**Solar panel installation robot: product brief**

**Who needs it**
- A rental firm that sends machines to solar plants under construction. Crews change, handling is rough, and repairs happen on site.
- A self-driving robot carries a stack of modules along the row and lays them singly on the trackers. Today people lift them by hand.

**The work**
- Modules: 2278 x 1134 x 30 mm, 32 kg.
- Carries 50 of them, 17.2 kN with packing.
- Handles 100 kg at the tool mount, gripper included.
- Lays modules on tables up to 2.8 m above ground, the module's middle up to 2.4 m from the machine's centre line.
- Lays on slopes up to 4°; drives laden on slopes up to 15°.
- Drives at 1.3 km/h or more on the level.

**Limits**
- Driving size with the stack: 5.0 m long, 2.8 m wide, 3.4 m high.
- Mass without modules: 5.5 t.
- Mean ground pressure, laden: 75 kPa.
- Outdoors in sun, rain and blowing dust.

**Energy**
- 8 hours on a charge at a mean 2 kW.
- Recharges within 6 hours from a 3 x 380 V, 16 A socket to IEC 60309.

**Interfaces**
- Tool mount to ISO 9409-1-160-6-M10, so that the renter can fit other tools.

**Safety and upkeep**
- Anything that comes down stops when it touches a person.
- A stop control is always within reach from the ground.
- Without power, the module is held for one minute, and raised parts can be brought down by hand.
- Running gear is renewed on site without welding.

**Making it**
- 100 machines a year.
- The maker is a steel fabricator and machine builder. No dedicated press or moulding tools; a small assembly crew with one crane.

## Design

**What the load does to the machine**

I plan on 4500 kg for the machine. The stack brings 1750 kg, so 61 kN stands on the ground. Four wheels with footprints of 300 x 300 would press at 61/0.36 = 170 kPa, more than twice the limit. Two rubber tracks, 300 wide with 1620 between sprocket and idler, give 0.97 m² and 63 kPa. They stand 1300 apart. Turning on the spot at a friction of 0.6 takes 0.6 x 61 x 1.62/4 = 15 kN m, or 11.5 kN a track.

On 15° the slope asks 16 kN, and soft ground perhaps 6 more. Each drive gives 2200 N m at a pitch radius of 183 mm, so the pair pulls 24 kN. At 130°/s that radius makes 0.416 m/s, or 1.5 km/h. Two motors of 3.5 kW can't hold that speed uphill; at 22 kN it falls to about 1 km/h.

The stack could lie over the tracks, on whatever raises the arm. I put it on a fixed platform in front, for a reason that the lift gives below. There its middle is 1.19 m ahead of the sprocket axle and pulls the nose down with 20.5 kN m. Battery and arm controller therefore go to the rear, over three steel plates of 143 kg each. At 2.27 m behind that axle the plates give back 9.6 kN m.

Two 120 x 80 x 8 tubes carry the platform. At their root each takes 17.2 x 0.85/2 = 7.3 kN m, about 113 MPa in S355, before I count the gussets beneath. Sixteen M16 bolts and two pins join the platform to the chassis.

**Reaching 2.8 m without driving tall**

A module has to come off a flat stack and land on a tilted table, so I need three positions and three angles: a six-axis arm. Its links are 1350 and 1420, with the shoulder 330 out from the slewing axis. The module's underside hangs 460 below the wrist, so a 2.8 m table puts the wrist at 3.26 m. From the lowered shoulder, at 1.39 m, that is 2.79 m away, and the arm spans 2.77.

A fixed column half a metre taller would reach, but the upright arm would then stand 3.55 m high and have to fold before every move, and the weight would ride high on every slope. I raise the arm's deck by 1260 instead. One pair of scissors with 1760 arms does it. A second pair stacked on top would add about 190 to the closed height.

Closed, the arms lie at 6.2°, and the deck moves 4.36 mm for each millimetre of cylinder. About 31 kN rests on them, so the start takes 135 kN. Two 100 mm cylinders make that at 86 bar; the hydraulic unit gives 130. With the stack on the deck, another 17.2 x 4.36 = 75 kN would bring it to 210, past the lift's 200 kN peak. That is why the platform stays on the chassis.

Steel to steel, the lowered deck clears the wings below it by 25, except at its four rest pads. Rubber trip edges hang 20 into that gap, and cut the supply of the load-holding valves when touched. Pins can prop the deck at 900, 1070 or 1200 of lift for service.

**Holding the arm up**

At full stretch, 100 kg at 3.2 m from the shoulder is 3.1 kN m. I estimate the links beyond it at 540 kg, acting at 1.45 m: 7.7 more. The sum of 10.8 exceeds the 9.0 kN m that the shoulder's 6 kW motor and 250:1 reducer hold continuously. A gas balancer pulls 25 kN on a lever of 217 mm there, takes 5.4 off, and leaves 5.4.

The other axes need less than they have:
- J1 carries no weight on the level, and about 1 kN m on a 4° slope, against 5.0.
- J3 holds the payload at 1.88 m and about 150 kg at 1.2 m: 3.6 kN m against 5.5.
- J4 and J5 see 100 kg at 0.46 m: 0.45 kN m against 1.3.
- J6, with a load 100 mm off centre, sees 0.1 kN m against 0.7.

I buy cycloidal reducers that bring their own main bearings, and servo motors with brakes and absolute encoders. J1 has a hollow reducer behind a 5:1 spur stage, so that the harness can pass up the middle.

Base, turret, lower arm, elbow housing and hand are sand-cast ductile iron. Forearm and wrist housing are A356 aluminium, to save weight beyond the elbow. A welded turret would pull out of line just where its reducer and motor seats must agree. Casting asks for draft, 1.5° on most walls, about 3 mm of stock on the seats, and room for cores. A hundred a year is enough for patterns.

**Frames and skins**

Most of the rest is cut, folded and welded. The chassis is a tub of 6 mm S355 with two cross tubes through it; the deck is built on two 200 x 100 tubes. Skins are 2.5 mm sheet with screwed panels, so a rental dent costs a panel and not a deck. The arm's foot sits on eight milled pads, with peeled shims that take up what welding warps.

Each idler is pushed out by a spring preloaded to 36 kN, against 24 kN from both runs of a belt at rated torque. It screws back 55 mm for a belt change.

**Keeping hold of glass**

Eight 125 mm cups hold the module, in two circuits with a pump, a check valve and a 1.1 l tank each. Each circuit serves one half of the module. If one is lost, the inner cups of the other take 314 x 780/510 = 480 N, or 240 each; at 40 kPa below atmosphere a cup holds 490. Crossed circuits would balance better but need longer hoses.

**Cables and hoses**

Heavy 48 V cores run from the battery through a lockable isolator. Four cables follow the scissor down to the chassis. The 36 mm arm harness passes J1 through a tube of 60 bore, and has a loop at each later joint. Six clamps keep the pull off the plugs. At J6 the gripper's two leads lie coiled in a tray. A fabric jacket, in sections that follow the links, keeps dust off the arm.

**Putting it together**

The chassis is welded with its track beams, then takes the yokes' strips, drives, idlers, rollers and belts. Cylinders and scissor follow, then the deck with its electrics and shell, then the platform. The arm's base and turret are craned in and bolted down while the bolts can still be reached. The rest is built outward from J2, and the gripper, cables and jacket come last. Doors on both sides open on the battery and controller.

**Check against the brief**

The posts, further trip edges and stop buttons, higher control brackets, scanners, brake releases and a touch stop for hand lowering asked for below aren't yet in the model that follows; all of them hold up its release.

- 50 modules, 17.2 kN: met by the platform's strength; missed for keeping them on it. The stack stands 1.5 m high and only its foot is guided, so how it rides is to be tested. Posts as high as the stack, the front ones removable for loading, must keep loose modules from sliding off on a slope, and the arm must then lift each one over them. Where they stand, as the modules overhang the platform's sides by up to 214, what section holds the stack on 15°, and whether the arm clears them has to be worked out.
- 100 kg at the tool mount: met on static torque, using my estimate of link mass; gripper and module come to about 92 kg, and must be weighed.
- 2.8 m table at 2.4 m: met; the wrist is then 2.16 m from the raised shoulder.
- Laying on 4°: to be tested. The controls allow the lift up to 5°. The outstretched arm moves the centre of mass up to 0.3 m sideways, of the 0.65 to the track's middle.
- 15° laden: met on pull for the slope itself, 16 kN of 24, at about 1 km/h. My guess of 6 more for soft ground leaves under a tenth, so that drag has to be measured. I estimate that it tips forward at 17° while picking and at 26° with the arm parked aft, so above 8° the arm must stay aft. To be tested.
- 1.3 km/h: met, 1.5.
- Size: met, 4.51 x 2.50 m and no higher than 3.05 m, with the arm folded back over the body.
- 5.5 t: met at 4500 kg. It may come out nearer 4880, so it must be weighed.
- 75 kPa: met, 63, or 67 at 4880 kg.
- 8 hours: met when new, 19.2 kWh for 16; once it holds less than 83% of that, the battery must be replaced.
- Recharge: met, about 4 hours at 100 A.
- Tool mount: met, six M10 on a 160 circle, with a 100 pilot and a 10 pin.
- Sun, rain and dust: to be tested.
- Stop on touch: to be tested for the deck under power, where it has trip edges; missed for its last 0.7 m at the rear, which has none, and for the arm, which senses no touch, so nobody may stand in its reach while it works. Trip edges must also run round that overhang, in close rows across it, and under its lidar, which hangs lower. How close the rows must lie, and how they are fastened below the counterweights, where no screw can come from above, has to be worked out. Outdoor safety scanners must stop the arm before anyone gets within its reach; their range follows from that reach and its stopping time, and how they tell a person from a tracker's post is to be tested.
- Stop within reach: missed along the sides, at the front left corner and behind the raised deck. Five of seven buttons stay low when the deck rises, but they lie 3.3 m apart on the right and 2.2 on the left; each side needs another in between, and the front left corner, 1.5 m from the nearest, one of its own. From the middle of the raised deck's rear the nearest is 1.1 m off; where one can stand there, clear of the sinking deck, has to be worked out. Flush with the wings, three of the seven and the knob that lowers the deck by hand would be reached under its edge. Brackets on the wings' lips therefore hold them out, with their plates 10 outside the deck, so that nobody reaches under it while it sinks. All controls there sit only 510 above ground, though; IEC 60204-1 wants hand controls at 600 or more, so the brackets must carry them 110 higher, which allows for worn treads, and further out, so that the controls' backs clear the deck.
- One minute without power: to be tested.
- Lowering by hand: met for the deck, by a knob beside the right wing, but stop on touch is then missed: its cables hold the valves open past the trip edges, and how these can still close them has to be worked out; missed for the arm, whose brakes have no hand release. Each needs a release button, with one small battery for all. Where the buttons stand, to be reached with the deck up and the arm in view, has to be worked out; how gently the arm then sinks, and in which poses its balancer lifts it instead, is to be tested.
- Running gear: met for belts, rollers, sprockets, idlers and drives, and for the strips on which the idlers' yokes slide. Welded in, a worn strip would have to be cut out; three M5 screws through the beam's side hold each, and it comes out aft once the yoke is drawn.
- Self-driving: to be tested; three lidars, a depth camera and a computer are in the model, their software isn't.
- No press or moulding tools: met for the castings, which a foundry pours in sand; for the louvres a stock punch must be found. One crane: the heaviest lift is still to be worked out.

The isolator has a height to keep as well. Seated on the cabinet's floor, its knob would end 585 mm above ground with the deck down, 15 below the 600 that IEC 60204-1 asks for. It sits 35 higher, in a welded recess 130 square, which leaves at least 48 beside the flats of its grip for a hand and a padlock. That brings the knob to 620, and to 600 once the treads have worn off their 20.

design.py (build123d, millimetres) builds the pieces and their assembly, and ends with product, the parts list, where each made piece names the folder of its shop programs. Its other words: bodies: what moves as one, the first standing still; joins: how the copies of a body hold; joints: a tree, each at 0 in the pose drawn; stops: copies that meet at the end of a range; loops: pins that close a linkage; couples: gears, screws, belts and cables; springs: their two ends; cables: drawn only; order: each copy with the way it comes from, and how far; show: about six seconds of the product at work; carries: the load of its use; yearly: how many are made in a year; spec: the ratings, loads, sizes and flows of such a product; drives: what moves each axis; tools: tool points with their payload. Part 1 of 8:

FILE: design.py
"""Tracked solar module installation robot: crawler, scissor lift, six-axis arm and vacuum gripper.

x is the vehicle's left, y runs aft from the deck's front face, z is up. On the arm, x points
along the reach, y to its left.
"""

import bisect
import functools
import itertools
import math
from collections import defaultdict, namedtuple
from contextlib import contextmanager
from types import SimpleNamespace

from build123d import *


# ---------------------------------------------------------------- sizes

PITCH = {3: 0.5, 4: 0.7, 5: 0.8, 6: 1.0, 8: 1.25, 10: 1.5, 12: 1.75, 14: 2.0, 16: 2.0, 20: 2.5, 24: 3.0}
CLEAR = {3: 3.4, 4: 4.5, 5: 5.5, 6: 6.6, 8: 9, 10: 11, 12: 13.5, 14: 15.5, 16: 17.5, 20: 22, 24: 26}
LEAD_IN = 1
EDGE_BREAK = 0.4  # ground off the cut edges that a hand meets
CLAMP_HOLE = 7  # holds a casting on its fixture

# Tracks
TRACK_X, TRACK_W, TRACK_R = 650, 300, 215
TRACK_CORE_R, TRACK_CARCASS, TRACK_PITCH, TRACK_LINKS = 170, 25, 72, 61
SPROCKET_Y, IDLER_Y, IDLER_Z = 320, 1940, TRACK_R
SPROCKET_TEETH, SPROCKET_T, SPROCKET_TIP_R = 16, 25, 190
HUB_D, HUB_BOLTS, HUB_CIRCLE = 180, 9, 212
DRIVE_SPIGOT, DRIVE_BOLTS, DRIVE_CIRCLE, DRIVE_PLATE_T, TRACK_RATIO = 200, 8, 272, 20, 150
BEAM_HALF, BEAM_T, BEAM_Y0, BEAM_Y1, BEAM_Z0, BEAM_Z1 = 95, 10, 512, 1990, 120, 270
ROLLER_R, ROLLER_Z, EAR_R = 55, 100, 32
ROLLER_YS = [575 + 200 * k for k in range(6)]
CARRIER_R, CARRIER_Y, CARRIER_HALF = 45, 1400, 66
CARRIER_Z = TRACK_R + TRACK_CORE_R - CARRIER_R
IDLER_T, IDLER_HUB_D, IDLER_HUB_HALF, IDLER_AXLE_D = 25, 124, 56, 45
IDLER_BEARING_D, IDLER_BEARING_W, IDLER_SEAT, IDLER_SPACER_D, SEAL_W = 100, 25, 22, 60, 8  # 6309, behind a lip seal
YOKE_HALF, YOKE_T, YOKE_REACH, YOKE_NOSE, YOKE_H, YOKE_BACK, YOKE_BACK_H, YOKE_EYE = 83, 20, 380, 40, 69, 30, 80, IDLER_AXLE_D + 0.05
SEAT_Y, SEAT_T, RECOIL, SPRING_PAD_D, SPRING_PAD_T, TENSION_L, TENSION_NUT_H = 955, 25, 25, 140, 20, 700, 21.5
SPRING_OD, SPRING_WIRE, SPRING_COILS, SPRING_FREE, SPRING_FITTED, SPRING_SLOT = 150, 30, 10, 516, 440, 63  # 36 kN, half as much again as both runs of a belt pull at rated torque
STOP_TUBE_D, STOP_TUBE_WALL, RETRACT = 80, 5, 55  # the idler is screwed back so far to change a belt
HATCH_AT, HATCH_L, HATCH_H, HATCH_SCREWS = (1510, 205), 140, 110, [(-62, 0), (62, 0)]
LEDGE_Y, LEDGE_L, LEDGE_W, LEDGE_ZS = 1855, 200, 12, (140, 248)
GUIDE_W, GUIDE_Y0, GUIDE_Y1, GUIDE_ZS = 20, 1570, 1980, (169, 250)  # the yoke slides between two strips on each side plate
GUIDE_SCREW_YS = (1640, 1735, 1967)  # clear of the cross member and the ledges
GUIDE_SCREWS = [(y, z + BEAM_T / 2) for y in GUIDE_SCREW_YS for z in GUIDE_ZS]
SPRING_GUARD_Y0, SPRING_GUARD_Y1, SPRING_GUARD_Z, SPRING_GUARD_T, SIGHT_SLOT_Y = 935, 1245, 345, 4, 1110
STAY_T, STAY_PITCH, STAY_Z1 = 15, 218, 315
SADDLE_T, SADDLE_Z1, SADDLE_TIP = 20, 345, 25

# Subframe
TUB_HALF, TUB_T, TUB_Y0, TUB_Y1, TUB_Z0, TUB_Z1 = 490, 6, 120, 2080, 125, 595
TUB_IN, TUB_FLOOR = TUB_HALF - TUB_T, TUB_Z0 + TUB_T
WING_X, WING_LIP, WING_Z0, TUB_BEND = 760, 45, 450, 14
LIP_SLOT_Y, LIP_SLOT_L, LIP_SLOT_H = 1650, 88, 12
FINGER_GAP = 25
GUSSET_YS, END_GUSSET_Y = (330, 700, 1070, 1290, 1450), 1860
NOSE_HALF, NOSE_T, NOSE_Z0 = 590, 20, 380
NOSE_BOLTS = [(x, z) for x in (-565, *range(-350, 351, 140), 565) for z in (420, 556)]
NOSE_CHEEK_T, NOSE_CHEEK_Y, DRIVER_HOLE = 15, 175, 36
NOSE_PINS, NOSE_PIN_D, NOSE_PIN_SEAT, NOSE_PIN_HOLE = [(-210, 488), (210, 488)], 12, 12, 12.5  # shut in between two blind holes
NOSE_HOLE, NOSE_HOLE_Z = 40, 495  # for cables
CROSS_YS, CROSS_W, CROSS_H, CROSS_WALL = (700, 1570), 100, 120, 10
REST_X, REST_YS, REST_W = 535, (GUSSET_YS[0], END_GUSSET_Y), 80  # the lowered deck sits on four pads
HAND_PUMP_AT = (-200, 290)  # a coupling in the rear wall, by which the deck is raised without power
CONTROL_X, CONTROL_Z, CONTROL_H, CONTROL_T = 810, 510, 80, 4  # the ground controls stay low when the deck rises, and stand out past its edge
CONTROL_YS = {"Lowering knob": 1520, "Key switch": 1620, "Reset button": 1690, "Stop button": 1790}
CONTROL_WAY = (CONTROL_YS["Lowering knob"], CONTROL_Z)  # their cables' hole in the tub's side
TAIL_STOP_Y, TAIL_STOP_W = 2030, 90  # a stop button beside the tail of each wing

# Scissor lift
SCISSOR_L, SCISSOR_T, SCISSOR_DEPTH, SCISSOR_END_R = 1760, 30, 160, 50
PIVOT_Y, PIVOT_Z, SCISSOR_RISE, LIFT = 2020, 375, 190, 1260
SCISSOR_ANGLE = math.degrees(math.asin(SCISSOR_RISE / SCISSOR_L))
INNER_X, THRUST_T, SCISSOR_GAP = 317, 5, 30  # EN 1570-1 asks for this gap between the arms
OUTER_X = INNER_X + SCISSOR_T + SCISSOR_GAP
SHIM_T, SHIM_D, END_PLAY = 5, 76, 0.5  # each pack is made up to fit, from 0 to 10 in steps of 0.5: it takes up what plate, coat and welding leave
PIVOT_BOSS_D, PIVOT_BOSS_T, ROLLER_BOSS_D, ROLLER_BOSS_T = 100, SCISSOR_GAP - THRUST_T - SHIM_T, 80, 50
PIN_D, BUSH_D, PIN_FLANGE_D, PIN_FLANGE_T, PIN_CIRCLE = 50, 60, 96, 8, 76
PIVOT_PIN_L, KEEPER_D, KEEPER_T, KEEPER_SCREWS, KEEPER_THREAD = 2 * SCISSOR_T + SCISSOR_GAP + SHIM_T + END_PLAY, 76, 8, [(0, -15), (0, 15)], 15
CLEVIS_HOLE = PIN_D + 0.2  # one pin passes two welded lugs
CLEVIS_PIN_L, CLEVIS_GREASE_AT, PIN_NIPPLE, BUSH_GROOVE = 108, 53, 10, (10, 15)
PIVOT_GREASE_AT = SCISSOR_T + SCISSOR_GAP + sum(BUSH_GROOVE) / 2
FOLLOWER_D, FOLLOWER_W, FOLLOWER_COLLAR_D, FOLLOWER_COLLAR, FOLLOWER_STUD, SIDE_ROLLER = 77.4, 36, 60, 15, 34, 4.5
RAIL_T, RAIL_W, RAIL_GAP, RAIL_Y0, RAIL_Y1 = 16, 55, 78, 180, 1075
RAIL_Y, UPPER_RAIL_X = (RAIL_Y0 + RAIL_Y1) / 2, TUB_IN - OUTER_X + INNER_X + ROLLER_BOSS_T
# From outside, under each fixed wing, a pin is pushed in ahead of the outer arm: it props the deck at 900, 1070 or 1200 of lift.
PROP_D, PROP_HOLE, PROP_L, PROP_GRIP_D, PROP_GRIP_L, PROP_YS = 35, 36, 120, 45, 150, (640, 780, 920)
PROP_BAR_L, PROP_BAR_W, PROP_BAR_H = 370, 50, 70
PROP_Z = PIVOT_Z + RAIL_GAP / 2 + RAIL_T + PROP_BAR_H / 2
PROP_STOWED, PROP_HOLDER_D, PROP_HOLDER_BORE, PROP_HOLDER_L, PROP_SCREW_AT = (205, 490), 50, 38, PROP_L + 2, 100
RAM_X, RAM_Z, RAM_REACH, RAM_EYE_W, RAM_LUG_T, RAM_LUG_FOOT = 225, 195, 1250, 45, 25, 65
RAM_Y = CROSS_YS[1] - CROSS_W / 2 - RAM_LUG_FOOT
RAM_BORE, RAM_OD, RAM_ROD, RAM_BARREL = 100, 115, 60, 650
HOLDING_VALVE_Y, HOLDING_VALVE_Z0, HOLDING_VALVE_Z1, SOLENOID_D, SOLENOID_L = -RAM_OD / 2 - 20, 110, 190, 36, 60
TORQUE_TUBE, TIE_TUBE_D, TIE_TUBES_AT, OUTER_TIES_AT, SCISSOR_WEB_T = 100, 70, (170, 780), (275, 1600), 5
OUTER_TIE_W, OUTER_TIE_H, OUTER_TIE_WALL = 140, 70, 8
CLEAT_H, CLEAT_X, CLEAT_SCREWS = 15, 190, [(-42, 0), (50, 0)]
TRUNK = [(-22, 19), (2, 19), (22, 10), (36, 6)]  # lane in the cleats and diameter: plus, minus, signals, earth

# Deck and cabinet
DECK_HALF, DECK_SEAM, DECK_L, BODY_L = 800, 840, 1920, 2820
DECK_Z0, DECK_Z1, ROOF_Z, EDGE_R = TUB_Z1 + FINGER_GAP, 970, 1685, 30
SKIN, FLOOR_T, PANEL_T = 2.5, 3, 2
FLOOR_Z, FLOOR_Y0 = DECK_Z0 + FLOOR_T, 75
UPSTAND, SEAM_STRIP_W = 25, 30  # they keep the rain out of the seams
SPINE_X, SPINE_W, SPINE_H, SPINE_Y0, SPINE_Y1 = 480, 100, 200, 80, 2780
BEARER_W, BEARER_H, ARM_PLATE_T, ARM_PLATE_L, PAD_SINK = 120, 80, 40, 840, 5
FOOT_SHIM = 3  # each pack is peeled to between 1 and 5, until all eight lie in one plane within 0.1
BAY_Z = DECK_Z0 + BEARER_H
WELL_D, COLLAR_H, COLLAR_T, COLLAR_Z = 900, 25, 3, DECK_Z1 - 5  # the jacket's hem hangs outside the collar
HARNESS_HOLE, HARNESS_AT = 70, (-290, 1830)
WEIGHTS, WEIGHT_T, WEIGHT_L = 3, 50, 380  # they counter the stack on the platform, as on a fork lift
BEARER_YS, OUTRIGGER_YS = (240, 850, 1490, PIVOT_Y), (140, 870, 1880, 2700)
WAY_Y0, WAY_Y1 = BEARER_YS[0] - BEARER_W / 2, PIVOT_Y + BEARER_W / 2
SILL_W, SILL_T, RIB, RIB_YS = 40, 8, 40, (660, 1680)
SILL_X = DECK_HALF - SKIN - SILL_W / 2
DECK_SILL, CABINET_SILL = (SPINE_Y0, 1880, 4), (1960, 2780, 2)  # from, to, screws
PANEL_H, PANEL_R, PANEL_Z, PANEL_LAP = 240, 40, 800, 28
PANEL_FRAME_T = 8
FRONT_PANEL_W, VENT_PANEL, PLAIN_PANEL = 1000, (55, 810), (930, 1825)
LOUVRE_L, LOUVRE_W, LOUVRE_H, LOUVRE_PITCH, LOUVRE_ROW = 56, 18, 7, 93, 42
FRONT_GLAND, GLAND_PLATE_D = (-440, 55), 76
FILTER_T, FILTER_LAP = 5, 8  # felt behind the louvres
DOOR_Y, DOOR_W, DOOR_Z0, DOOR_Z1, DOOR_GAP, DOOR_LAP = 2370, 380, 745, 1625, 4, 15
DOOR_H = DOOR_Z1 - DOOR_Z0
HINGE_ZS, LATCH_AT, PULL_PITCH, BOLT_Z, BOLT_PITCH = (140, 760), (335, 430), 96, 390, 36
DOOR_OFF, GASKET_W, GASKET_T, ASTRAGAL_W, BOLT_THROW = 3.5, 12, 5, 40, 15
SERVICE_AT = (DOOR_Y, DOOR_Z0 - 23)  # takes the operator's computer
TRAY_T, BATTERY_TRAY_T, SHELF_Z, SHELF_HALF, SHELF_Y0, SHELF_Y1, SHELF_FOOT = 6, 10, 1125, 690, 1978, 2762, 46
SHELF_SCREWS = [(x, y) for x in (-640, 0, 640) for y in (SHELF_Y0 - 33, SHELF_Y1 + 33)]
TRAY_Z = FLOOR_Z + SPINE_H + BATTERY_TRAY_T
FRONT_LIDAR, REAR_LIDAR, ROOF_LIDAR = (-575, 140), (695, 2370), (0, 2700)
FLOOR_HOLE, FLOOR_HOLE_AT = 20, (REAR_LIDAR[0], REAR_LIDAR[1] + 80)  # for cables
TRIP_X, TRIP_YS, TRIP_W, TRIP_H, TRIP_WAY = 727, (92, 2102), 25, 20, (-690, 2220)
TRIP_Y, SIDE_TRIP_L, END_TRIP_L = sum(TRIP_YS) / 2, 1980, 1480
TRIP_HOLE = 6  # for M5 screws that lie far apart
CAGE_PITCH, CAGE_H, CAGE_T = 100, 92, 3
PANEL_HOLE, STOP_REAR, BEACON_AT, ANTENNA_AT, SOCKET_AT = 22.5, [(-650, 1250), (650, 1250)], (0, 1560), (-300, 1560), (-730, 900)
STOP_POST_Z, STOP_CORNER_X = 250, 1330  # these two stay within reach when the deck is up
ISOLATOR_AT, ISOLATOR_W, ISOLATOR_DEPTH, ISOLATOR_HOLE, ISOLATOR_PITCH = (692, 2600), 120, 110, 60, 90
ISOLATOR_RISE, ISOLATOR_WELL_AT, ISOLATOR_ROOM, ISOLATOR_WALL = 35, (682, 2600), 65, 5  # its recess keeps the knob 600 above ground on worn treads
SOCKET_D, SOCKET_FLANGE, SOCKET_FLANGE_T, SOCKET_PITCH = 48, 75, 4, 60  # IEC 60309, 16 A
DUCT_HALF, DUCT_H, DUCT_ZS, DUCT_SLOTS = 94, 160, (105, 305), 10  # intake and exhaust, from the cooler to the rear wall
EARTH_COLLAR, EARTH_LUG_T = 4, 1.5
BOARD_L, BOARD_W, BOARD_T, BOARD_INSET, BOARD_STAND = 120, 80, 1.6, 5, 10
BOARD_ROW, BOARD_SOCKET_H = 29.5, 12  # power sockets along one long edge, signal sockets along the other
BOARD_SUPPLY, BOARD_OUTPUTS = (44, BOARD_ROW), [(-43 + 17 * k, BOARD_ROW) for k in range(4)]
BOARD_CAN, BOARD_INPUTS = (-40, -BOARD_ROW), [(-8 + 16 * k, -BOARD_ROW) for k in range(4)]

# Cased units, and where they stand
Unit = namedtuple("Unit", "length width height screw")
POWER_UNIT, TRACK_CONTROL, WIRE_ENCODER, TILT_SENSOR = Unit(780, 220, 190, 6), Unit(200, 230, 80, 6), Unit(90, 90, 100, 6), Unit(60, 70, 40, 6)
POWER_UNIT_HOLE = 7  # ISO 273 coarse, as its feet lie far apart
OIL_TANK_L, VALVE_BLOCK_L, VALVE_BLOCK_W = 420, 80, 140  # the tank holds 15 l and is filled with 13, of which the two cylinders draw 7.4
VALVE_BLOCK_X = OIL_TANK_L + (VALVE_BLOCK_L - POWER_UNIT.length) / 2
INVERTER, CHARGER, BATTERY = Unit(390, 420, 170, 6), Unit(320, 400, 150, 6), Unit(880, 700, 270, 10)
ARM_CONTROL, COMPUTER, CONVERTER, COOLER = Unit(600, 560, 480, 10), Unit(200, 160, 70, 6), Unit(160, 110, 60, 6), Unit(200, 240, 320, 6)
CONTACTOR, RELAY, RECEIVER = Unit(90, 80, 100, 6), Unit(45, 100, 115, 6), Unit(90, 100, 50, 6)
FUSE_BOX, MAIN_FUSE_BOX = Unit(220, 90, 70, 6), Unit(440, 120, 90, 6)
PUMP, VALVE, TANK = Unit(150, 100, 62, 6), Unit(40, 110, 55, 6), Unit(400, 60, 60, 6)
TUB = {"Hydraulic unit": (POWER_UNIT, 0, 530), "Fuse box": (FUSE_BOX, 0, 1000), "Wire encoder": (WIRE_ENCODER, 150, 2005), "Tilt sensor": (TILT_SENSOR, -100, 2005)}
TRACK_CONTROL_AT = (290, 920)
BAY = {"Inverter": (INVERTER, -235, 505), "Charger": (CHARGER, 250, 505)}
SHELF = {"Arm controller": (ARM_CONTROL, -330, DOOR_Y), "Computer": (COMPUTER, 520, 2110), "Converter": (CONVERTER, 280, 2060), "Contactor": (CONTACTOR, 110, 2590),
         "Safety relay": (RELAY, 70, 2220), "Insulation monitor": (RELAY, 180, 2220), "Radio receiver": (RECEIVER, 310, 2220), "Main fuse box": (MAIN_FUSE_BOX, 330, 2400), "Cooler": (COOLER, 520, 2610)}
SHELF_BOARD = (520, 2260)
HOOD_XS, HOOD_Z, HOOD_OUT = (-200, 0, 200), 330, 35  # the arm controller's plugs: supply, harness, signals

# Platform
PLATFORM_HALF, PLATFORM_Y0, PLATFORM_Y1, PLATFORM_Z0, PLATFORM_H = 945, -1615, -170, 516, 80
RIM_W, FORK_X, FORK_W, MID_BEARER_Y, PLATFORM_SKIN, MAT_T = 60, 420, 120, -900, 3, 3
PLATFORM_Z, BACK_PLATE_Z1 = PLATFORM_Z0 + PLATFORM_H + PLATFORM_SKIN, PLATFORM_Z0 + PLATFORM_H + 8
POST_X0, POST_X1, POST_Y0, POST_Y1, POST_H = -905, -440, -1558, -1442, 361
CORNER_X0, CORNER_X1, CORNER_X2, CORNER_Y0, CORNER_Y1, CORNER_Y2, CORNER_H = 700, 1280, 1378, -700, -298, -180, 206
SENSOR_PLATE, SENSOR_PLATE_T = (135, 244), 10
MATS = [("Long mat", (-430, -1600)), ("Short mat", (535, -1600)), ("Load mat", (-555, -1437)), ("Load mat", (405, -1437))]
MODULE_L, MODULE_W, MODULE_T, MODULE_AT = 2278, 1134, 30, (20, -872)

# Arm: link lengths, and the angles at which it stands
ARM_Y, ARM_Z = 1170, BAY_Z + ARM_PLATE_T - PAD_SINK + FOOT_SHIM
SHOULDER_OUT, SHOULDER_UP, LOWER_ARM, ELBOW_UP, FOREARM, HAND = 330, 650, 1350, 115, 1420, 230
HEADING, LEAN, DROOP, ROLL, BEND, TWIST = -16.6, 0.5, -0.3, -1.1, 64.1, 31.9

# Range from upright, level and in line; rated and peak torque; top speed, which a servo reaches at less than its rated torque.
AXES = {"J1": (-185, 185, 5000, 7800, 105), "J2": (-50, 85, 9000, 17500, 95), "J3": (-210, 70, 5500, 12000, 100),
        "J4": (-350, 350, 1300, 3900, 135), "J5": (-120, 120, 1300, 3000, 130), "J6": (-350, 350, 700, 1900, 205)}

# Servo motors and cycloidal reducers
Motor = namedtuple("Motor", "square circle screw spigot shaft shaft_l key length")
BIG_MOTOR = Motor(180, 200, 12, 114.3, 35, 55, 10, 300)
WRIST_MOTOR = Motor(130, 145, 8, 110, 22, 50, 6, 230)
HAND_MOTOR = Motor(100, 115, 6, 95, 19, 40, 6, 205)
TRACK_MOTOR = Motor(150, 165, 10, 130, 28, 50, 8, 260)
MOTOR_FLANGE, MOTOR_SPIGOT_H, MOTOR_COLLAR, GEAR_GRIP = 16, 4, 5, 22
Reducer = namedtuple("Reducer", "flange flange_h circle screw screws pilot pilot_h body height output out_circle out_screw out_screws input ratio seal cap", defaults=(0, 0))
J1 = Reducer(440, 40, 410, 16, 12, 365, 20, 375, 110, 320, 270, 16, 12, 124, 41)
J2 = Reducer(395, 55, 365, 16, 12, 330, 25, 335, 100, 290, 220, 20, 10, 56, 250, 80, 62)
J3 = Reducer(325, 35, 298, 12, 16, 265, 25, 270, 70, 230, 170, 16, 10, 56, 236, 80, 62)
J4 = Reducer(238, 25, 214, 12, 12, 185, 25, 190, 75, 160, 120, 12, 10, 40, 156, 62, 47)
J5 = Reducer(204, 20, 184, 10, 12, 160, 20, 164, 58, 140, 112, 12, 10, 36, 161, 52, 47)
J6 = Reducer(183, 18, 165, 8, 12, 140, 24, 146, 50, 125, 74, 10, 8, 34, 101, 52, 40)
RECESS = 5
DOWEL_D, DOWEL_SEAT, DOWEL_HOLE, DOWEL_SOCKET = 16, 20, 20.5, 22  # pressed into blind holes of the lower arm, they slip into those of the reducers
CASE_WALL, CASE_RECESS, END_CAP_T, GEAR_SHORT = 15, 4.5, 7, 8  # a lip seal closes each gear chamber at its input, and a pressed cap at its output
PORT_D, PORT_SINK = 16, 6  # grease goes in at one side of a case's flange, and out at the other
J4_BEARING_BORE, J4_BEARING_D, J4_BEARING_W, J4_BEARING_Z = 45, 75, 16, -36  # 6009
J4_HOUSING_D, J4_HOUSING_L, J4_HOUSING_FLANGE, J4_HOUSING_T, J4_HOUSING_CIRCLE, J4_HOUSING_LIP = 90, 20, 128, 8, 110, 68
Bearing = namedtuple("Bearing", "bore d width z")
PULLEY_BEARING, TIP_BEARING = Bearing(25, 52, 15, -9), Bearing(20, 47, 14, 31)  # 6205 and 6204 on either side of J5's input teeth: they take the belt's pull
J5_TEETH_D, J5_END_PLAY, CIRCLIP_GROOVE, CIRCLIP_T = 24, 0.1, 19, 1.2  # DIN 471, 20 x 1.2
CLOCK_D, CLOCK_SEAT, CLOCK_HOLE = 8, 10, 12  # a diamond pin clocks each piece that a pilot centres
PIN_PRESS = -0.03  # on the diameter of a hole that a pin is pressed into

# Arm castings
DRAFT, STOCK, SPOT_FACE = 1.5, 3, {12: 27, 16: 27, 20: 34}
FOOT_W, FOOT_R, FOOT_T, FOOT_PAD = 780, 280, 40, 5
FOOT_BOLTS = [(sx * a, sy * b) for a, b in ((335, 190), (190, 335)) for sx in (-1, 1) for sy in (-1, 1)]
FOOT_PINS, FOOT_PIN_D, FOOT_PIN_SEAT, FOOT_PIN_HOLE = [(-275, -275), (275, 275)], 20, 26, 26.5
TURRET_Z, BASE_TOP_T, CABLE_BORE = 250, 35, 76
BASE_H = TURRET_Z - J1.height
TURRET_R, TURRET_H, J1_MOTOR_Z, J1_MOTOR_ANGLE = 228, 92, 130, 120
J1_PAD_W, J1_PAD_Y, J1_PAD_Z = 192, 34, J1_MOTOR_Z + STOCK + 5
GEAR_MODULE, PINION_TEETH, WHEEL_TEETH, WHEEL_W, WHEEL_Z, WHEEL_BORE, WHEEL_CIRCLE = 2.5, 20, 100, 25, 25, 85, 104
PINION_KEY_PLAY = 0.12  # the keyway's width over the key's size: 0.15 minutes of arc at J1
TUBE_D, TUBE_WALL, TUBE_TOP, TUBE_LAND_Z, TURRET_NIPPLE = 70, 5, 92, 34, (-60, -110, 85)
GEAR_CENTRES = GEAR_MODULE * (PINION_TEETH + WHEEL_TEETH) / 2
J2_FACE, J2_MOTOR_FACE, DRUM_R = -28, 30, 204
ARM_FACE = J2_FACE - J2.height
ARM_MID, ARM_OUT, ARM_WALL, ARM_WEB, CAP_T = -215, -300, 18, 32, 3
SHOULDER_HUB_R, ELBOW_HUB_R, SHOULDER_WINDOW, ELBOW_WINDOW = 158, 126, 262, 200
ARM_ROWS = [(40, -144, 144, -76, 76, 4), (200, -125, 165, -76, 76, 4), (400, -78, 182, -74, 74, 3.5), (650, -55, 190, -72, 72, 3.5), (900, -70, 165, -72, 72, 3.5), (1130, -105, 135, -74, 74, 4), (1320, -116, 116, -76, 76, 4)]
ARM_CORE_FULLER = 1.2  # the core is squarer than the skin, so that the corners are no thicker than the flats
HUB_PADDING = 6  # each hub's wall thickens toward the web, from which it is fed
CRANK_R, CRANK_ANGLE, CRANK_PAD_R, ANCHOR, ANCHOR_BACK = 250, -80, 32, (-400, 300), 36
STUD_D, STUD_BORE, STUD_SPIGOT, STUD_SPIGOT_H, STUD_THREAD = 62, 24.5, 36, 8, 42
BALANCER_Y, BALANCER_D, BALANCER_BARREL, BALANCER_EYE_R, BALANCER_EYE_W, ANCHOR_FACE = -58, 112, 441, 42, 22, -28
BALANCER_BORE, BALANCER_ROD, GAS_JACKET = 56, 30, (64, 96)  # the piston sweeps 0.6 l into a jacket of 1.46 l: 101 bar and 18 kN at the shortest, 142 bar and 25 kN at full stretch
BALL_BORE, BALL_D, BALL_W, BALL_SEAT = 40, 53, 28, 62  # spherical plain bearing GE 40, ISO 12240-1
STUD_PIN_L = BALL_W + 0.2
J3_FACE, J3_MOTOR_FACE, ELBOW_R, ELBOW_FRONT = ARM_FACE + J3.height, 62, 170, 435
ROOT_D, ROOT_CIRCLE, ROOT_SCREWS, ROOT_PILOT, ROOT_T, ROOT_DEPTH = 222, 200, 12, 178, 24, 25
WRIST_L, WRIST_WALL, CHEEK_T, HAND_SIDE, HAND_BOSS = 390, 26, 25, 106, 160
NOSE = FOREARM - WRIST_L - J4.height
CHEEK = HAND_SIDE + J5.height
J6_FACE = HAND - 25 - J6.height
SHAFT_D, SHAFT_BORE, SHAFT_SOCKET, SHAFT_KEYWAY, J4_STUB = 40, 20, 40, 32, J4_BEARING_Z - 5
BELT_CENTRES, PULLEY_TEETH, BELT_PITCH, BELT_W, BELT_T, MOTOR_PLATE_T = 256, 28, 8, 30, 4, 10
PULLEY_D = PULLEY_TEETH * BELT_PITCH / math.pi - 1.4
TOOL_D, TOOL_CIRCLE, TOOL_PILOT, TOOL_PIN, TOOL_PILOT_H = 200, 160, 100, 10, 13  # ISO 9409-1-160-6-M10

# Gripper, from the underside of the module that it holds
FLANGE_Z, GRIPPER_PLATE_T, RING_NECK = 230, 20, 96
GRIP_BEAM_L, GRIP_BEAM_W, GRIP_BEAM_Y, GRIP_TUBE, GRIP_BAR_L, GRIP_BAR_T = 1760, 60, 130, 40, 700, 20
GRIP_BEAM_Z = FLANGE_Z - GRIPPER_PLATE_T - GRIP_TUBE
CUP_D, CUP_XS, CUP_Y, PUMP_TRAY_X = 125, (-780, -270, 270, 780), 300, 525
PUMP_TRAY_T, TRAY_PUMP, TRAY_VALVE, TRAY_BOARD = 5, -112, 48, 160
BOARD_BOX, BOX_WALL, BOX_FLOOR, BOX_LID_T, BOX_GASKET = Unit(140, 100, 70, 6), 4, 9, 3, (2, 1.6)  # the gasket's thickness, free and squeezed
BOX_GLAND_XS, BOX_GLAND_Z, BOX_SCREWS = (-35, 0, 35), 51, [(x, y) for x in (-60, 60) for y in (-55, 55)]
HOUSING_L, HOUSING_HALF, HOUSING_TOP_HALF, HOUSING_Z0, HOUSING_KNEE, HOUSING_Z1, HOUSING_T, HOUSING_BEND = 1830, 415, 378, 122, 172, 268, 2, 4
HOUSING_CORNER, HOUSING_END_L, TRIM_H, TRIM_T = 30, 60, 16, 2
COIL_TRAY_HALF, COIL_TRAY_H, COIL_RS, COIL_TURNS = 240, 32, (115, 225), 4.75  # the harness lies in it like a clock spring, which gives J6 two turns
RIVET_HOLE, RIVET_FLANGE = 9, 1  # M6 rivet nuts
HOUSING_POST = HOUSING_Z1 - HOUSING_T - FLANGE_Z + GRIPPER_PLATE_T - RIVET_FLANGE
HOUSING_POSTS = [(x, y) for x in (-850, -265, 265, 850) for y in (-GRIP_BEAM_Y, GRIP_BEAM_Y)]
BRACKET_X, BRACKET_HALF, BRACKET_TUBE, BRACKET_Y0, BRACKET_Y1, CAMERA_Y = 40, 70, 30, -170, -735, -650
BRACKET_CHEEK_T, BRACKET_CHEEK_Y, BRACKET_CHEEK_L, WEB_T, CAMERA_W, CAMERA_H = 10, -582, 280, 3, 124, 29
BRACKET_SCREWS = [(BRACKET_X + x, y) for x in (-55, 55) for y in (-195, -255)]

# Dust jacket: in sections, one to a link
CLOTH, CORD_D, JACKET_SPLIT, WRIST_SPLIT = 2, 6, -120, 113
NECK_CORDS = (359, 640, 820)
HOSE = [(682, -88, 255), (757, -204, 282), (828, -350, 283), (990, -472, 273), (1150, -460, 257), (1235, -346, 230), (1220, -185, 190)]  # from the elbow; 1290 long between its clamps, of which J4 takes up 1150
HARNESS_LEAD, HARNESS_ELBOW, HARNESS_WRIST = 16, (185, 222), 134  # where the harness crosses the linings
CLOSURE_W, SLIT_W = 10, 1  # the linings open from their holes to their rims, and one long seam of each section is hook-and-loop tape

# ---------------------------------------------------------------- features

UPRIGHT = (Align.CENTER, Align.CENTER, Align.MIN)
CUT = Mode.SUBTRACT
FLIP = Rot(180, 0, 0)


def polar(r, degrees):
    return r * math.cos(math.radians(degrees)), r * math.sin(math.radians(degrees))


def circle_of(count, d, start=None):
    """Points on a bolt circle, half a step off the x axis unless told otherwise."""
    return [polar(d / 2, (180 / count if start is None else start) + 360 * k / count) for k in range(count)]


def corners(length, width, x=0, y=0):
    return [(x + a * length / 2, y + b * width / 2) for a in (-1, 1) for b in (-1, 1)]


def spaced(first, last, count):
    return [first + (last - first) * k / (count - 1) for k in range(count)]


def facing(origin, normal, x=None):
    return Plane(origin=origin, x_dir=x or ((0, 1, 0) if abs(normal[0]) > 0.9 else (1, 0, 0)), z_dir=normal)


def block(x0, x1, y0, y1, z0, z1, mode=Mode.ADD):
    with Locations(((x0 + x1) / 2, (y0 + y1) / 2, (z0 + z1) / 2)):
        Box(abs(x1 - x0), abs(y1 - y0), abs(z1 - z0), mode=mode)


def boss(d, z0, z1, at=((0, 0),), plane=Plane.XY, mode=Mode.ADD):
    with Locations(*[plane.location * Pos(x, y, min(z0, z1)) for x, y in at]):
        Cylinder(d / 2, abs(z1 - z0), align=UPRIGHT, mode=mode)


def bore(d, z0, z1, at=((0, 0),), plane=Plane.XY):
    boss(d, z0, z1, at, plane, CUT)


def tapped(m, depth, at, plane):
    """Blind threads under a plane, with the tap drill's run-out."""
    bore(m, -depth, 1, at, plane)
    bore(round(m - PITCH[m], 2), -depth - 2.5 * PITCH[m], 0, at, plane)


# A milled seat is cleared across d (round an island, if any) from its plane up to h. One that centres a piece has a lead-in at the height mouth.
Seat = namedtuple("Seat", "plane d h island mouth", defaults=(0, 0))


def mill(seats):
    for seat in seats:
        face = Face(Wire.make_circle(seat.d / 2), [Wire.make_circle(seat.island / 2)] if seat.island else [])
        extrude(seat.plane * face, seat.h, dir=seat.plane.z_dir, mode=CUT)
        if seat.mouth:
            r, way = (seat.island / 2, -1) if seat.island else (seat.d / 2, 1)
            corner = [(r - way, seat.mouth - LEAD_IN - 1), (r + way * (LEAD_IN + 0.5), seat.mouth + 0.5), (r - way, seat.mouth + 0.5)]
            add(seat.plane * Solid.revolve(lathe_section(corner), 360, Axis.Z), mode=CUT)


def register(face, d, depth):
    return Seat(face.offset(-depth), d, depth, mouth=depth)


def clock_hole(r, face, fit=0.02):
    bore(CLOCK_D + fit, -CLOCK_HOLE, 0, [(r, 0)], face)


def threads(m, at, z0, z1, male=False):
    return [{"male": male, "d": m, "pitch": PITCH[m], "from": [x, y, z0], "to": [x, y, z1]} for x, y in at]


def outline(points, plane=Plane.XY):
    """A closed sketch through (x, y) or (x, y, corner radius)."""
    edges, ends = [], []
    for before, here, after in zip(points[-1:] + points[:-1], points, points[1:] + points[:1]):
        p, r = Vector(*here[:2]), here[2] if len(here) > 2 else 0
        a, b = (Vector(*before[:2]) - p).normalized(), (Vector(*after[:2]) - p).normalized()
        half = math.radians(a.get_angle(b)) / 2
        back = r / math.tan(half) if r else 0
        ends.append((p + a * back, p + b * back))
        if r:
            edges.append(Edge.make_three_point_arc(ends[-1][0], p + (a + b).normalized() * (r / math.sin(half) - r), ends[-1][1]))
    edges += [Edge.make_line(p[1], q[0]) for p, q in zip(ends, ends[1:] + ends[:1]) if (p[1] - q[0]).length > 1e-6]
    face = Face(Wire.combine(edges)[0])
    return plane * (face if face.normal_at().Z > 0 else -face)


def oblong(x0, x1, y0, y1, r=0, plane=Plane.XY):
    return outline([(x0, y0, r), (x1, y0, r), (x1, y1, r), (x0, y1, r)], plane)


def lathe_section(points):
    """Half a section, (radius, z), to be revolved about z."""
    return outline(list(points), Plane.XZ)


def strip(points, t, r, plane=Plane.XY):
    """The section of a bent sheet: one face runs through the points, the metal lies to its left; r is the inner radius, unless a point gives its own."""
    ways = [(Vector(*b[:2]) - Vector(*a[:2])).normalized() for a, b in zip(points, points[1:])]
    near, far = [], []
    for (x, y, *own), a, b in zip(points, ways[:1] + ways, ways + ways[-1:]):
        turn, left, inner = a.cross(b).Z, Vector(-a.Y - b.Y, a.X + b.X) / (1 + a.dot(b)), own[0] if own else r
        radii = (0, 0) if abs(turn) < 1e-9 else (inner + t, inner) if turn > 0 else (inner, inner + t)
        near.append((x, y, radii[0]))
        far.append((x + left.X * t, y + left.Y * t, radii[1]))
    return outline(near + far[::-1], plane)


def box_section(w, h, wall):
    """Hollow section about the x axis, w along y."""
    with BuildSketch(Plane.YZ) as section:
        RectangleRounded(w, h, 2 * wall)
        RectangleRounded(w - 2 * wall, h - 2 * wall, wall, mode=CUT)
    return section.sketch


def ring_section(d, bore_d):
    with BuildSketch(Plane.YZ) as section:
        Circle(d / 2)
        Circle(bore_d / 2, mode=CUT)
    return section.sketch


def mitre(x, hand):
    """Cuts a tube's end at 45 degrees through its axis at x; the long side is -y."""
    extrude(outline([(x + hand * 100, -100), (x + hand * 100, 100), (x - hand * 100, 100)]), 100, both=True, mode=CUT)


def stadium(length, r):
    with BuildSketch() as slot:
        with Locations((length / 2, 0)):
            SlotCenterToCenter(length, 2 * r)
    return slot.sketch


def both_rims(plate):
    faces = plate.faces().sort_by(Axis.Z)
    return [faces[0].outer_wire(), faces[-1].outer_wire()]


def top_rim(plate):
    return both_rims(plate)[1:]


def bottom_rim(plate):
    return both_rims(plate)[:1]


def window_rims(face):
    return [wire for wire in face.inner_wires() if len(wire.edges()) > 1]


def side_rims(wrap, axis=Axis.X):
    """The outer edges at both ends of a sheet that is bent about axis."""
    ends = wrap.faces().filter_by(axis).sort_by(axis)
    return [Wire.combine([edge for edge in ends[k].edges() if edge.length > 2 * SKIN]).sort_by(SortBy.LENGTH)[-1] for k in (0, -1)]


def edges_broken(blank, rims):
    """rims picks the wires on the blank."""
    with BuildPart() as piece:
        add(blank)
        chamfer([edge for wire in rims(piece.part) for edge in wire.edges()], EDGE_BREAK)
    return piece.part


def keyed_bore(motor, z0, z1, play=0):
    half = (motor.key + play) / 2
    bore(motor.shaft, z0, z1)
    block(0, motor.shaft / 2 + 3.3, -half, half, z0, z1, CUT)


def gear_outline(teeth, backlash=0.15):
    """Involute teeth of 20 degrees, one of them on +x."""
    pitch_r = GEAR_MODULE * teeth / 2
    base, root, tip = pitch_r * math.cos(math.radians(20)), pitch_r - 1.25 * GEAR_MODULE, pitch_r + GEAR_MODULE
    roll = lambda r: math.tan(a := math.acos(min(base / r, 1))) - a
    half = lambda r: math.degrees((math.pi * GEAR_MODULE / 2 - backlash) / (2 * pitch_r) + roll(pitch_r) - roll(r))
    radii, edges = spaced(max(base, root), tip, 5), []
    for k in range(teeth):
        mid, step = 360 * k / teeth, 360 / teeth
        for hand in (-1, 1):
            edges.append(Edge.make_spline([Vector(*polar(r, mid + hand * half(r))) for r in radii]))
            if base > root:
                edges.append(Edge.make_line(polar(root, mid + hand * half(root)), polar(base, mid + hand * half(base))))
        edges.append(Edge.make_three_point_arc(*(polar(tip, mid + a * half(tip)) for a in (-1, 0, 1))))
        edges.append(Edge.make_three_point_arc(*(polar(root, mid + a) for a in (half(root), step / 2, step - half(root)))))
    return Face(Wire.combine(edges)[0])


def louvres(at):
    """Punched hoods on a panel, open toward -y."""
    def hood(z):
        top = oblong(LOUVRE_H - LOUVRE_L / 2, LOUVRE_L / 2 - LOUVRE_H, -LOUVRE_W / 2, 0.01 - LOUVRE_W / 2, plane=Plane.XY.offset(z + LOUVRE_H))
        return Solid.make_loft([oblong(-LOUVRE_L / 2, LOUVRE_L / 2, -LOUVRE_W / 2, LOUVRE_W / 2, plane=Plane.XY.offset(z)).outer_wire(), top.outer_wire()], True)
    with Locations(*at):
        add(hood(PANEL_T))
        add(hood(0), mode=CUT)


# ---------------------------------------------------------------- standard parts

CAP_HEAD = {3: (5.5, 2.5), 4: (7, 3), 5: (8.5, 4), 6: (10, 5), 8: (13, 6), 10: (16, 8), 12: (18, 10), 14: (21, 12), 16: (24, 14), 20: (30, 17)}
HEX_HEAD = {5: (8, 3.5), 6: (10, 4), 8: (13, 5.3), 10: (16, 6.4), 12: (18, 7.5), 16: (24, 10), 20: (30, 12.5), 24: (36, 15)}
FLANGE_HEAD = {10: 21, 12: 24}
WELD_NUT = {5: (8, 15.5, 6), 10: (16, 26.5, 12.5)}
BUTTON_HEAD = {4: (7.6, 2.2, 2.5), 5: (9.5, 2.75, 3), 6: (10.5, 3.3, 4), 8: (14, 4.4, 5)}


def hexagon(across, z0, z1, mode=Mode.ADD):
    extrude(outline(circle_of(6, across / math.cos(math.pi / 6), 0), Plane.XY.offset(z0)), z1 - z0, mode=mode)


def make_cap_screw(m, length):
    """ISO 4762."""
    head, key = CAP_HEAD[m]
    with BuildPart() as screw:
        boss(m, -length, 0)
        boss(head, 0, m)
        hexagon(key, 0.45 * m, m, CUT)
    return screw.part


def make_flange_screw(m, length):
    """A cap screw with a flange, for heads that bear on light metal."""
    with BuildPart() as screw:
        add(make_cap_screw(m, length))
        boss(FLANGE_HEAD[m], 0, 0.2 * m)
    return screw.part


def make_hex_bolt(m, length):
    """ISO 4017."""
    with BuildPart() as bolt:
        boss(m, -length, 0)
        hexagon(HEX_HEAD[m][0], 0, HEX_HEAD[m][1])
    return bolt.part


def make_button_screw(m, length):
    """ISO 7380."""
    head, height, key = BUTTON_HEAD[m]
    with BuildPart() as screw:
        revolve(lathe_section([(0, -length), (m / 2, -length), (m / 2, 0), (head / 2, 0), (head / 2, 0.15 * height), (0.4 * head, 0.65 * height), (0.25 * head, height), (0, height)]), Axis.Z)
        hexagon(key, 0.35 * height, height, CUT)
    return screw.part


def make_set_screw(m, length):
    """ISO 4026."""
    with BuildPart() as screw:
        boss(m, -length, 0)
        hexagon(m / 2, -0.55 * m, 0, CUT)
    return screw.part


def make_nut(m, height):
    with BuildPart() as nut:
        hexagon(HEX_HEAD[m][0], 0, height)
        bore(m, 0, height)
    return nut.part


def make_weld_nut(m):
    """ISO 21670."""
    across, flange, height = WELD_NUT[m]
    with BuildPart() as nut:
        boss(flange, 0, 0.4 * m)
        hexagon(across, 0, height)
        bore(m, 0, height)
    return nut.part


def make_rivet_nut():
    """M6, with its flange on z = 0; the bulge that setting raises behind the wall is left off"""
    with BuildPart() as nut:
        revolve(lathe_section([(3.2, RIVET_FLANGE), (6.5, RIVET_FLANGE), (6.5, 0), (RIVET_HOLE / 2, 0), (RIVET_HOLE / 2, -13), (3, -13), (3, -4), (3.2, -4)]), Axis.Z)
    return nut.part


def make_grease_nipple(m):
    """DIN 71412."""
    with BuildPart() as nipple:
        revolve(lathe_section([(0, -6), (m / 2, -6), (m / 2, 3), (2.2, 5), (3.25, 7), (2, 10), (0, 10)]), Axis.Z)
        hexagon(m + 1, 0, 3)
    return nipple.part


def make_drain_plug():
    with BuildPart() as plug_:
        boss(6, -6, 0)
        boss(11, 0, 4)
        hexagon(4, 1, 4, CUT)
    return plug_.part


def make_wing_screw():
    """DIN 316, M8 x 16; its tip is z = 0."""
    with BuildPart() as screw:
        boss(8, 0, 16)
        boss(15, 16, 26)
        extrude(outline([(-7, 17), (7, 17), (20, 30, 4), (14, 37, 4), (0, 24), (-14, 37, 4), (-20, 30, 4)], Plane.XZ), 1.5, both=True)
    return screw.part


def make_washer(inside, outside, t):
    """A pack of shims is drawn as one"""
    with BuildPart() as washer:
        boss(outside, 0, t)
        bore(inside, 0, t)
    return washer.part


def make_dowel(d, length):
    """ISO 2338."""
    with BuildPart() as pin:
        boss(d, 0, length)
        chamfer(pin.edges().filter_by(GeomType.CIRCLE), d / 10)
    return pin.part


def make_shaft_seal(shaft, seat):
    """DIN 3760."""
    r, lip = seat / 2, shaft / 2
    with BuildPart() as seal:
        revolve(lathe_section([(lip + 1, 0), (r, 0), (r, SEAL_W), (r - 2, SEAL_W), (r - 2, 2), (lip + 3, 2), (lip + 3, SEAL_W - 1), (lip, SEAL_W - 1), (lip, SEAL_W - 3)]), Axis.Z)
    return seal.part


def make_end_cap(d):
    """A rubber-covered cup; its closed face is z = 0."""
    with BuildPart() as cap:
        boss(d, -END_CAP_T, 0)
        chamfer(cap.edges().sort_by(Axis.Z)[0], 0.5)
        bore(d - 4, -END_CAP_T, -2)
    return cap.part


def make_diamond_pin(d, length, seat):
    """The head bears only across the line to the round dowel, which lies along x."""
    land = d / 2 - 0.2
    with BuildPart() as pin:
        add(make_dowel(d, length))
        extrude(Plane.XY.offset(seat) * Face(Wire.make_circle(d), [Wire.make_circle(d / 2 - 0.02)]), length - seat, dir=(0, 0, 1), mode=CUT)  # e7
        for side in (-1, 1):
            extrude(outline([(side * x, y) for x, y in ((1.5, -d), (d, -d), (d, d), (1.5, d), (1.5, land), (d / 2 - 2, 0), (1.5, -land))], Plane.XY.offset(seat)), length - seat, dir=(0, 0, 1), mode=CUT)
    return pin.part


def make_motor_stator(motor):
    """Housing with windings, brake and encoder; the flange's face is z = 0."""
    half, back = motor.square / 2, motor.length - 60
    waist = motor.circle / 2 - CAP_HEAD[motor.screw][0] / 2 - 2
    corner = waist * math.sqrt(2) - half
    with BuildPart() as stator:
        extrude(oblong(-half, half, -half, half, 0.1 * motor.square), -MOTOR_FLANGE)
        extrude(outline([(half, corner), (corner, half), (-corner, half), (-half, corner), (-half, -corner), (-corner, -half), (corner, -half), (half, -corner)]), -back)
        boss(motor.spigot - 0.04, 0, MOTOR_SPIGOT_H)
        chamfer(stator.edges().sort_by(Axis.Z)[-1], LEAD_IN)
        boss(0.62 * motor.square, -motor.length, -back)
        boss(0.2 * motor.square, -back - 32, -back, [(0.39 * motor.square, 0)])  # keyed power and feedback socket
        bore(0.55 * motor.square, 12 - back, -MOTOR_FLANGE)
        bore(motor.shaft + 6.2, -MOTOR_FLANGE, MOTOR_SPIGOT_H)
        bore(CLEAR[motor.screw], -MOTOR_FLANGE, 0, circle_of(4, motor.circle))
    return stator.part

def make_motor_rotor(motor):
    with BuildPart() as rotor:
        boss(0.55 * motor.square - 1.6, 73 - motor.length, -MOTOR_FLANGE - 1)
        boss(motor.shaft + 6.1, -MOTOR_FLANGE - 1, MOTOR_COLLAR)
        boss(motor.shaft - 0.02, 0, motor.shaft_l)
        keyed_stub(motor, motor.shaft_l - 30, motor.shaft_l)
        bore(8, motor.shaft_l - 22, motor.shaft_l)
    return rotor.part


def case_back(size):
    return 0.5 - size.pilot_h


def seal_face(size):
    """Where the back of the input's seal lies: in the case's wall, or in J5's output, which is open behind."""
    return case_back(size) + (1 if size == J5 else CASE_RECESS + 0.5)


def grease_ports(size):
    """The seats of nipple and plug, opposite each other between the screws."""
    return [Rot(0, 0, 720 / size.screws + turn) * facing((size.flange / 2 - PORT_SINK, 0, size.flange_h / 2), (1, 0, 0)).location for turn in (0, 180)]


def make_reducer_case(size):
    """The face that is bolted down is z = 0, and the output looks toward +z."""
    back, open_behind = case_back(size), size in (J1, J5)
    with BuildPart() as case:
        boss(size.pilot - 0.06, back, 0)
        chamfer(case.edges().sort_by(Axis.Z)[0], LEAD_IN)
        boss(size.flange, 0, size.flange_h)
        boss(size.body, size.flange_h, size.height - RECESS - 3)
        bore(size.output + 0.2, back if open_behind else back + CASE_WALL, size.height)
        bore(size.output + 8.2, 3.9, 12.1)
        bore(CLEAR[size.screw], 0, size.flange_h, circle_of(size.screws, size.circle))
        bore(CLOCK_D, 0, CLOCK_SEAT, [(size.circle / 2, 0)])
        block(0, size.body / 2, -1, 1, size.height - RECESS - 5, size.height, CUT)  # at the joint's zero a gauge blade enters this notch and the output's
        for port in map(Plane, grease_ports(size)):
            bore(PORT_D, 0, PORT_SINK + 1, plane=port)
            bore(6, -8, 0, plane=port)
            bore(4, (size.output - size.flange) / 2 + PORT_SINK - 1, 0, plane=port)
        if not open_behind:
            bore(size.seal, back, seal_face(size) + SEAL_W)
            bore(size.input + 4, back, 0)
        if size in (J4, J6):  # the wall carries J4's bearing housing, or J6's motor
            spigot, circle = (J4_HOUSING_D, J4_HOUSING_CIRCLE) if size == J4 else (HAND_MOTOR.spigot, HAND_MOTOR.circle)
            bore(spigot, back, back + CASE_RECESS)
            bore(6, back, back + 11, circle_of(4, circle))
    return case.part


def output_dowels(size):
    return circle_of(2, size.out_circle - 70, 0)


def output_clock(size):
    """The radius of the pin on an output without dowels."""
    return size.out_circle / 2 if size == J6 else size.output / 2 - 10


def make_reducer_output(size):
    """Carrier with the discs, cranks and main bearings."""
    with BuildPart() as output:
        boss(size.output - 0.06, case_back(size) + 0.5 + (0 if size in (J1, J5) else CASE_WALL), size.height)
        chamfer(output.edges().sort_by(Axis.Z)[-1], LEAD_IN)
        boss(size.output + 8, 4, 12)  # main bearing
        bore((J5_TEETH_D if size == J5 else size.input) + 0.2, -size.pilot_h, size.height)
        if size.cap:
            bore(size.cap, size.height - END_CAP_T - 0.5, size.height)
        if size == J5:  # bolted through from behind; the floor of each seat meets only the bearing's outer ring
            for bearing, mouth, floor in ((PULLEY_BEARING, -size.pilot_h, PULLEY_BEARING.z + PULLEY_BEARING.width), (TIP_BEARING, size.height, TIP_BEARING.z - J5_END_PLAY)):
                bore(bearing.d, mouth, floor)
                bore(bearing.d - 6, floor - 1, floor + 1)
            bore(CLEAR[size.out_screw], -size.pilot_h, size.height, circle_of(size.out_screws, size.out_circle))
        else:
            bore(size.out_screw, size.height - 2 * size.out_screw, size.height, circle_of(size.out_screws, size.out_circle))
        if size == J1:  # the sleeve's bearing
            bore(size.input + 12.2, 39.9, 50.1)
        if size in (J2, J3):
            bore(DOWEL_D + 0.02, size.height - DOWEL_SOCKET, size.height, output_dowels(size))
        elif size in (J4, J6):  # the case hides its back from an anvil, so the pin comes with the link
            clock_hole(output_clock(size), Plane.XY.offset(size.height))
        else:
            bore(CLOCK_D, size.height - CLOCK_SEAT, size.height, [(output_clock(size), 0)])
        block(size.output / 2 - 2, size.output / 2, -1, 1, size.height - RECESS - 5, size.height, CUT)
    return output.part


def keyed_stub(motor, z0, z1):
    boss(motor.shaft - 0.02, z0, z1)
    block(0, motor.shaft / 2 + 3, 0.02 - motor.key / 2, motor.key / 2 - 0.02, z0 + 2, z1 - 2)  # key, DIN 6885


def make_input_gear(motor, d, length):
    """A reducer's input gear, keyed and screwed to the shaft of a motor whose flange is z = 0."""
    with BuildPart() as gear:
        boss(d, MOTOR_COLLAR, length)
        chamfer(gear.edges().sort_by(Axis.Z)[-1], 2)  # leads the seal's lip on
        keyed_bore(motor, 0, motor.shaft_l + 1)
        bore(CLEAR[8], 0, length)
        bore(15, motor.shaft_l + GEAR_GRIP, length)
    return gear.part


# ---------------------------------------------------------------- tracks
# Plates that stand along the vehicle are sketched in (y, z), those across it in (x, z).


def track_stations(shift=0.0):
    """Where the links lie on the inside of the belt: x along it from the sprocket, y outward, z across."""
    run, pitch_r = IDLER_Y - SPROCKET_Y, TRACK_PITCH * SPROCKET_TEETH / (2 * math.pi)
    bow, places = math.pi * pitch_r, []
    for k in range(TRACK_LINKS):
        s = (k + shift) * TRACK_PITCH % (2 * run + 2 * bow)
        back, s = divmod(s, run + bow)
        x, turn = (s, 0) if s < run else (run, math.degrees((s - run) / pitch_r))
        places.append(Pos(run - x if back else x, 0) * Rot(0, 0, -turn - 180 * back) * Pos(0, TRACK_CORE_R))
    return places


def make_rubber_track():
    run, lug = IDLER_Y - SPROCKET_Y, TRACK_R - TRACK_CORE_R
    with BuildPart() as belt:
        extrude(stadium(run, TRACK_CORE_R + TRACK_CARCASS), TRACK_W / 2, both=True)
        extrude(stadium(run, TRACK_CORE_R), TRACK_W / 2, both=True, mode=CUT)
        treads = [Solid.extrude(outline([(-22, 18), (22, 18), (22, 23), (15, lug), (-15, lug), (-22, 23)], Plane.XY.offset(z)), (0, 0, TRACK_W / 2 - 26)) for z in (24, 2 - TRACK_W / 2)]
        guides = [Solid.extrude(outline([(-16, 3), (-8, -28), (8, -28), (16, 3)], Plane.XY.offset(z)), (0, 0, 22)) for z in (20, -42)]
        add([at * treads[0] for at in track_stations(0.25)] + [at * treads[1] for at in track_stations(0.75)] + [at * g for at in track_stations(0.5) for g in guides])
        with Locations(*track_stations()):
            Box(42, 64, 34, mode=CUT)
    return belt.part


def make_sprocket():
    step, rim = 360 / SPROCKET_TEETH, []
    for k in range(SPROCKET_TEETH):
        rim += [(*polar(r, step * k + a), radius) for r, a, radius in ((TRACK_CORE_R, -6, 6), (SPROCKET_TIP_R, -2.4, 4), (SPROCKET_TIP_R, 2.4, 4), (TRACK_CORE_R, 6, 6))]
    with BuildPart() as sprocket:
        extrude(outline(rim), SPROCKET_T)
        bore(HUB_D + 0.5, 0, SPROCKET_T)
        bore(20, 0, SPROCKET_T, circle_of(8, 282))  # lets mud out
        bore(CLEAR[14], 0, SPROCKET_T, circle_of(HUB_BOLTS, HUB_CIRCLE))
    return sprocket.part


HUB_FACE = BEAM_HALF - SPROCKET_T / 2  # from the drive plate
DRIVE_BACK = -DRIVE_PLATE_T - 8


def make_track_drive_case():
    with BuildPart() as case:
        boss(DRIVE_SPIGOT - 0.6, DRIVE_BACK, 0)
        boss(298, 0, 20)
        boss(140, 20, 150)
        bore(44.2, DRIVE_BACK, 150)
        bore(TRACK_MOTOR.spigot, DRIVE_BACK, DRIVE_BACK + MOTOR_SPIGOT_H + 1)
        bore(TRACK_MOTOR.screw, DRIVE_BACK, DRIVE_BACK + 22, circle_of(4, TRACK_MOTOR.circle))
        bore(CLEAR[14], 0, 20, circle_of(DRIVE_BOLTS, DRIVE_CIRCLE))
    return case.part
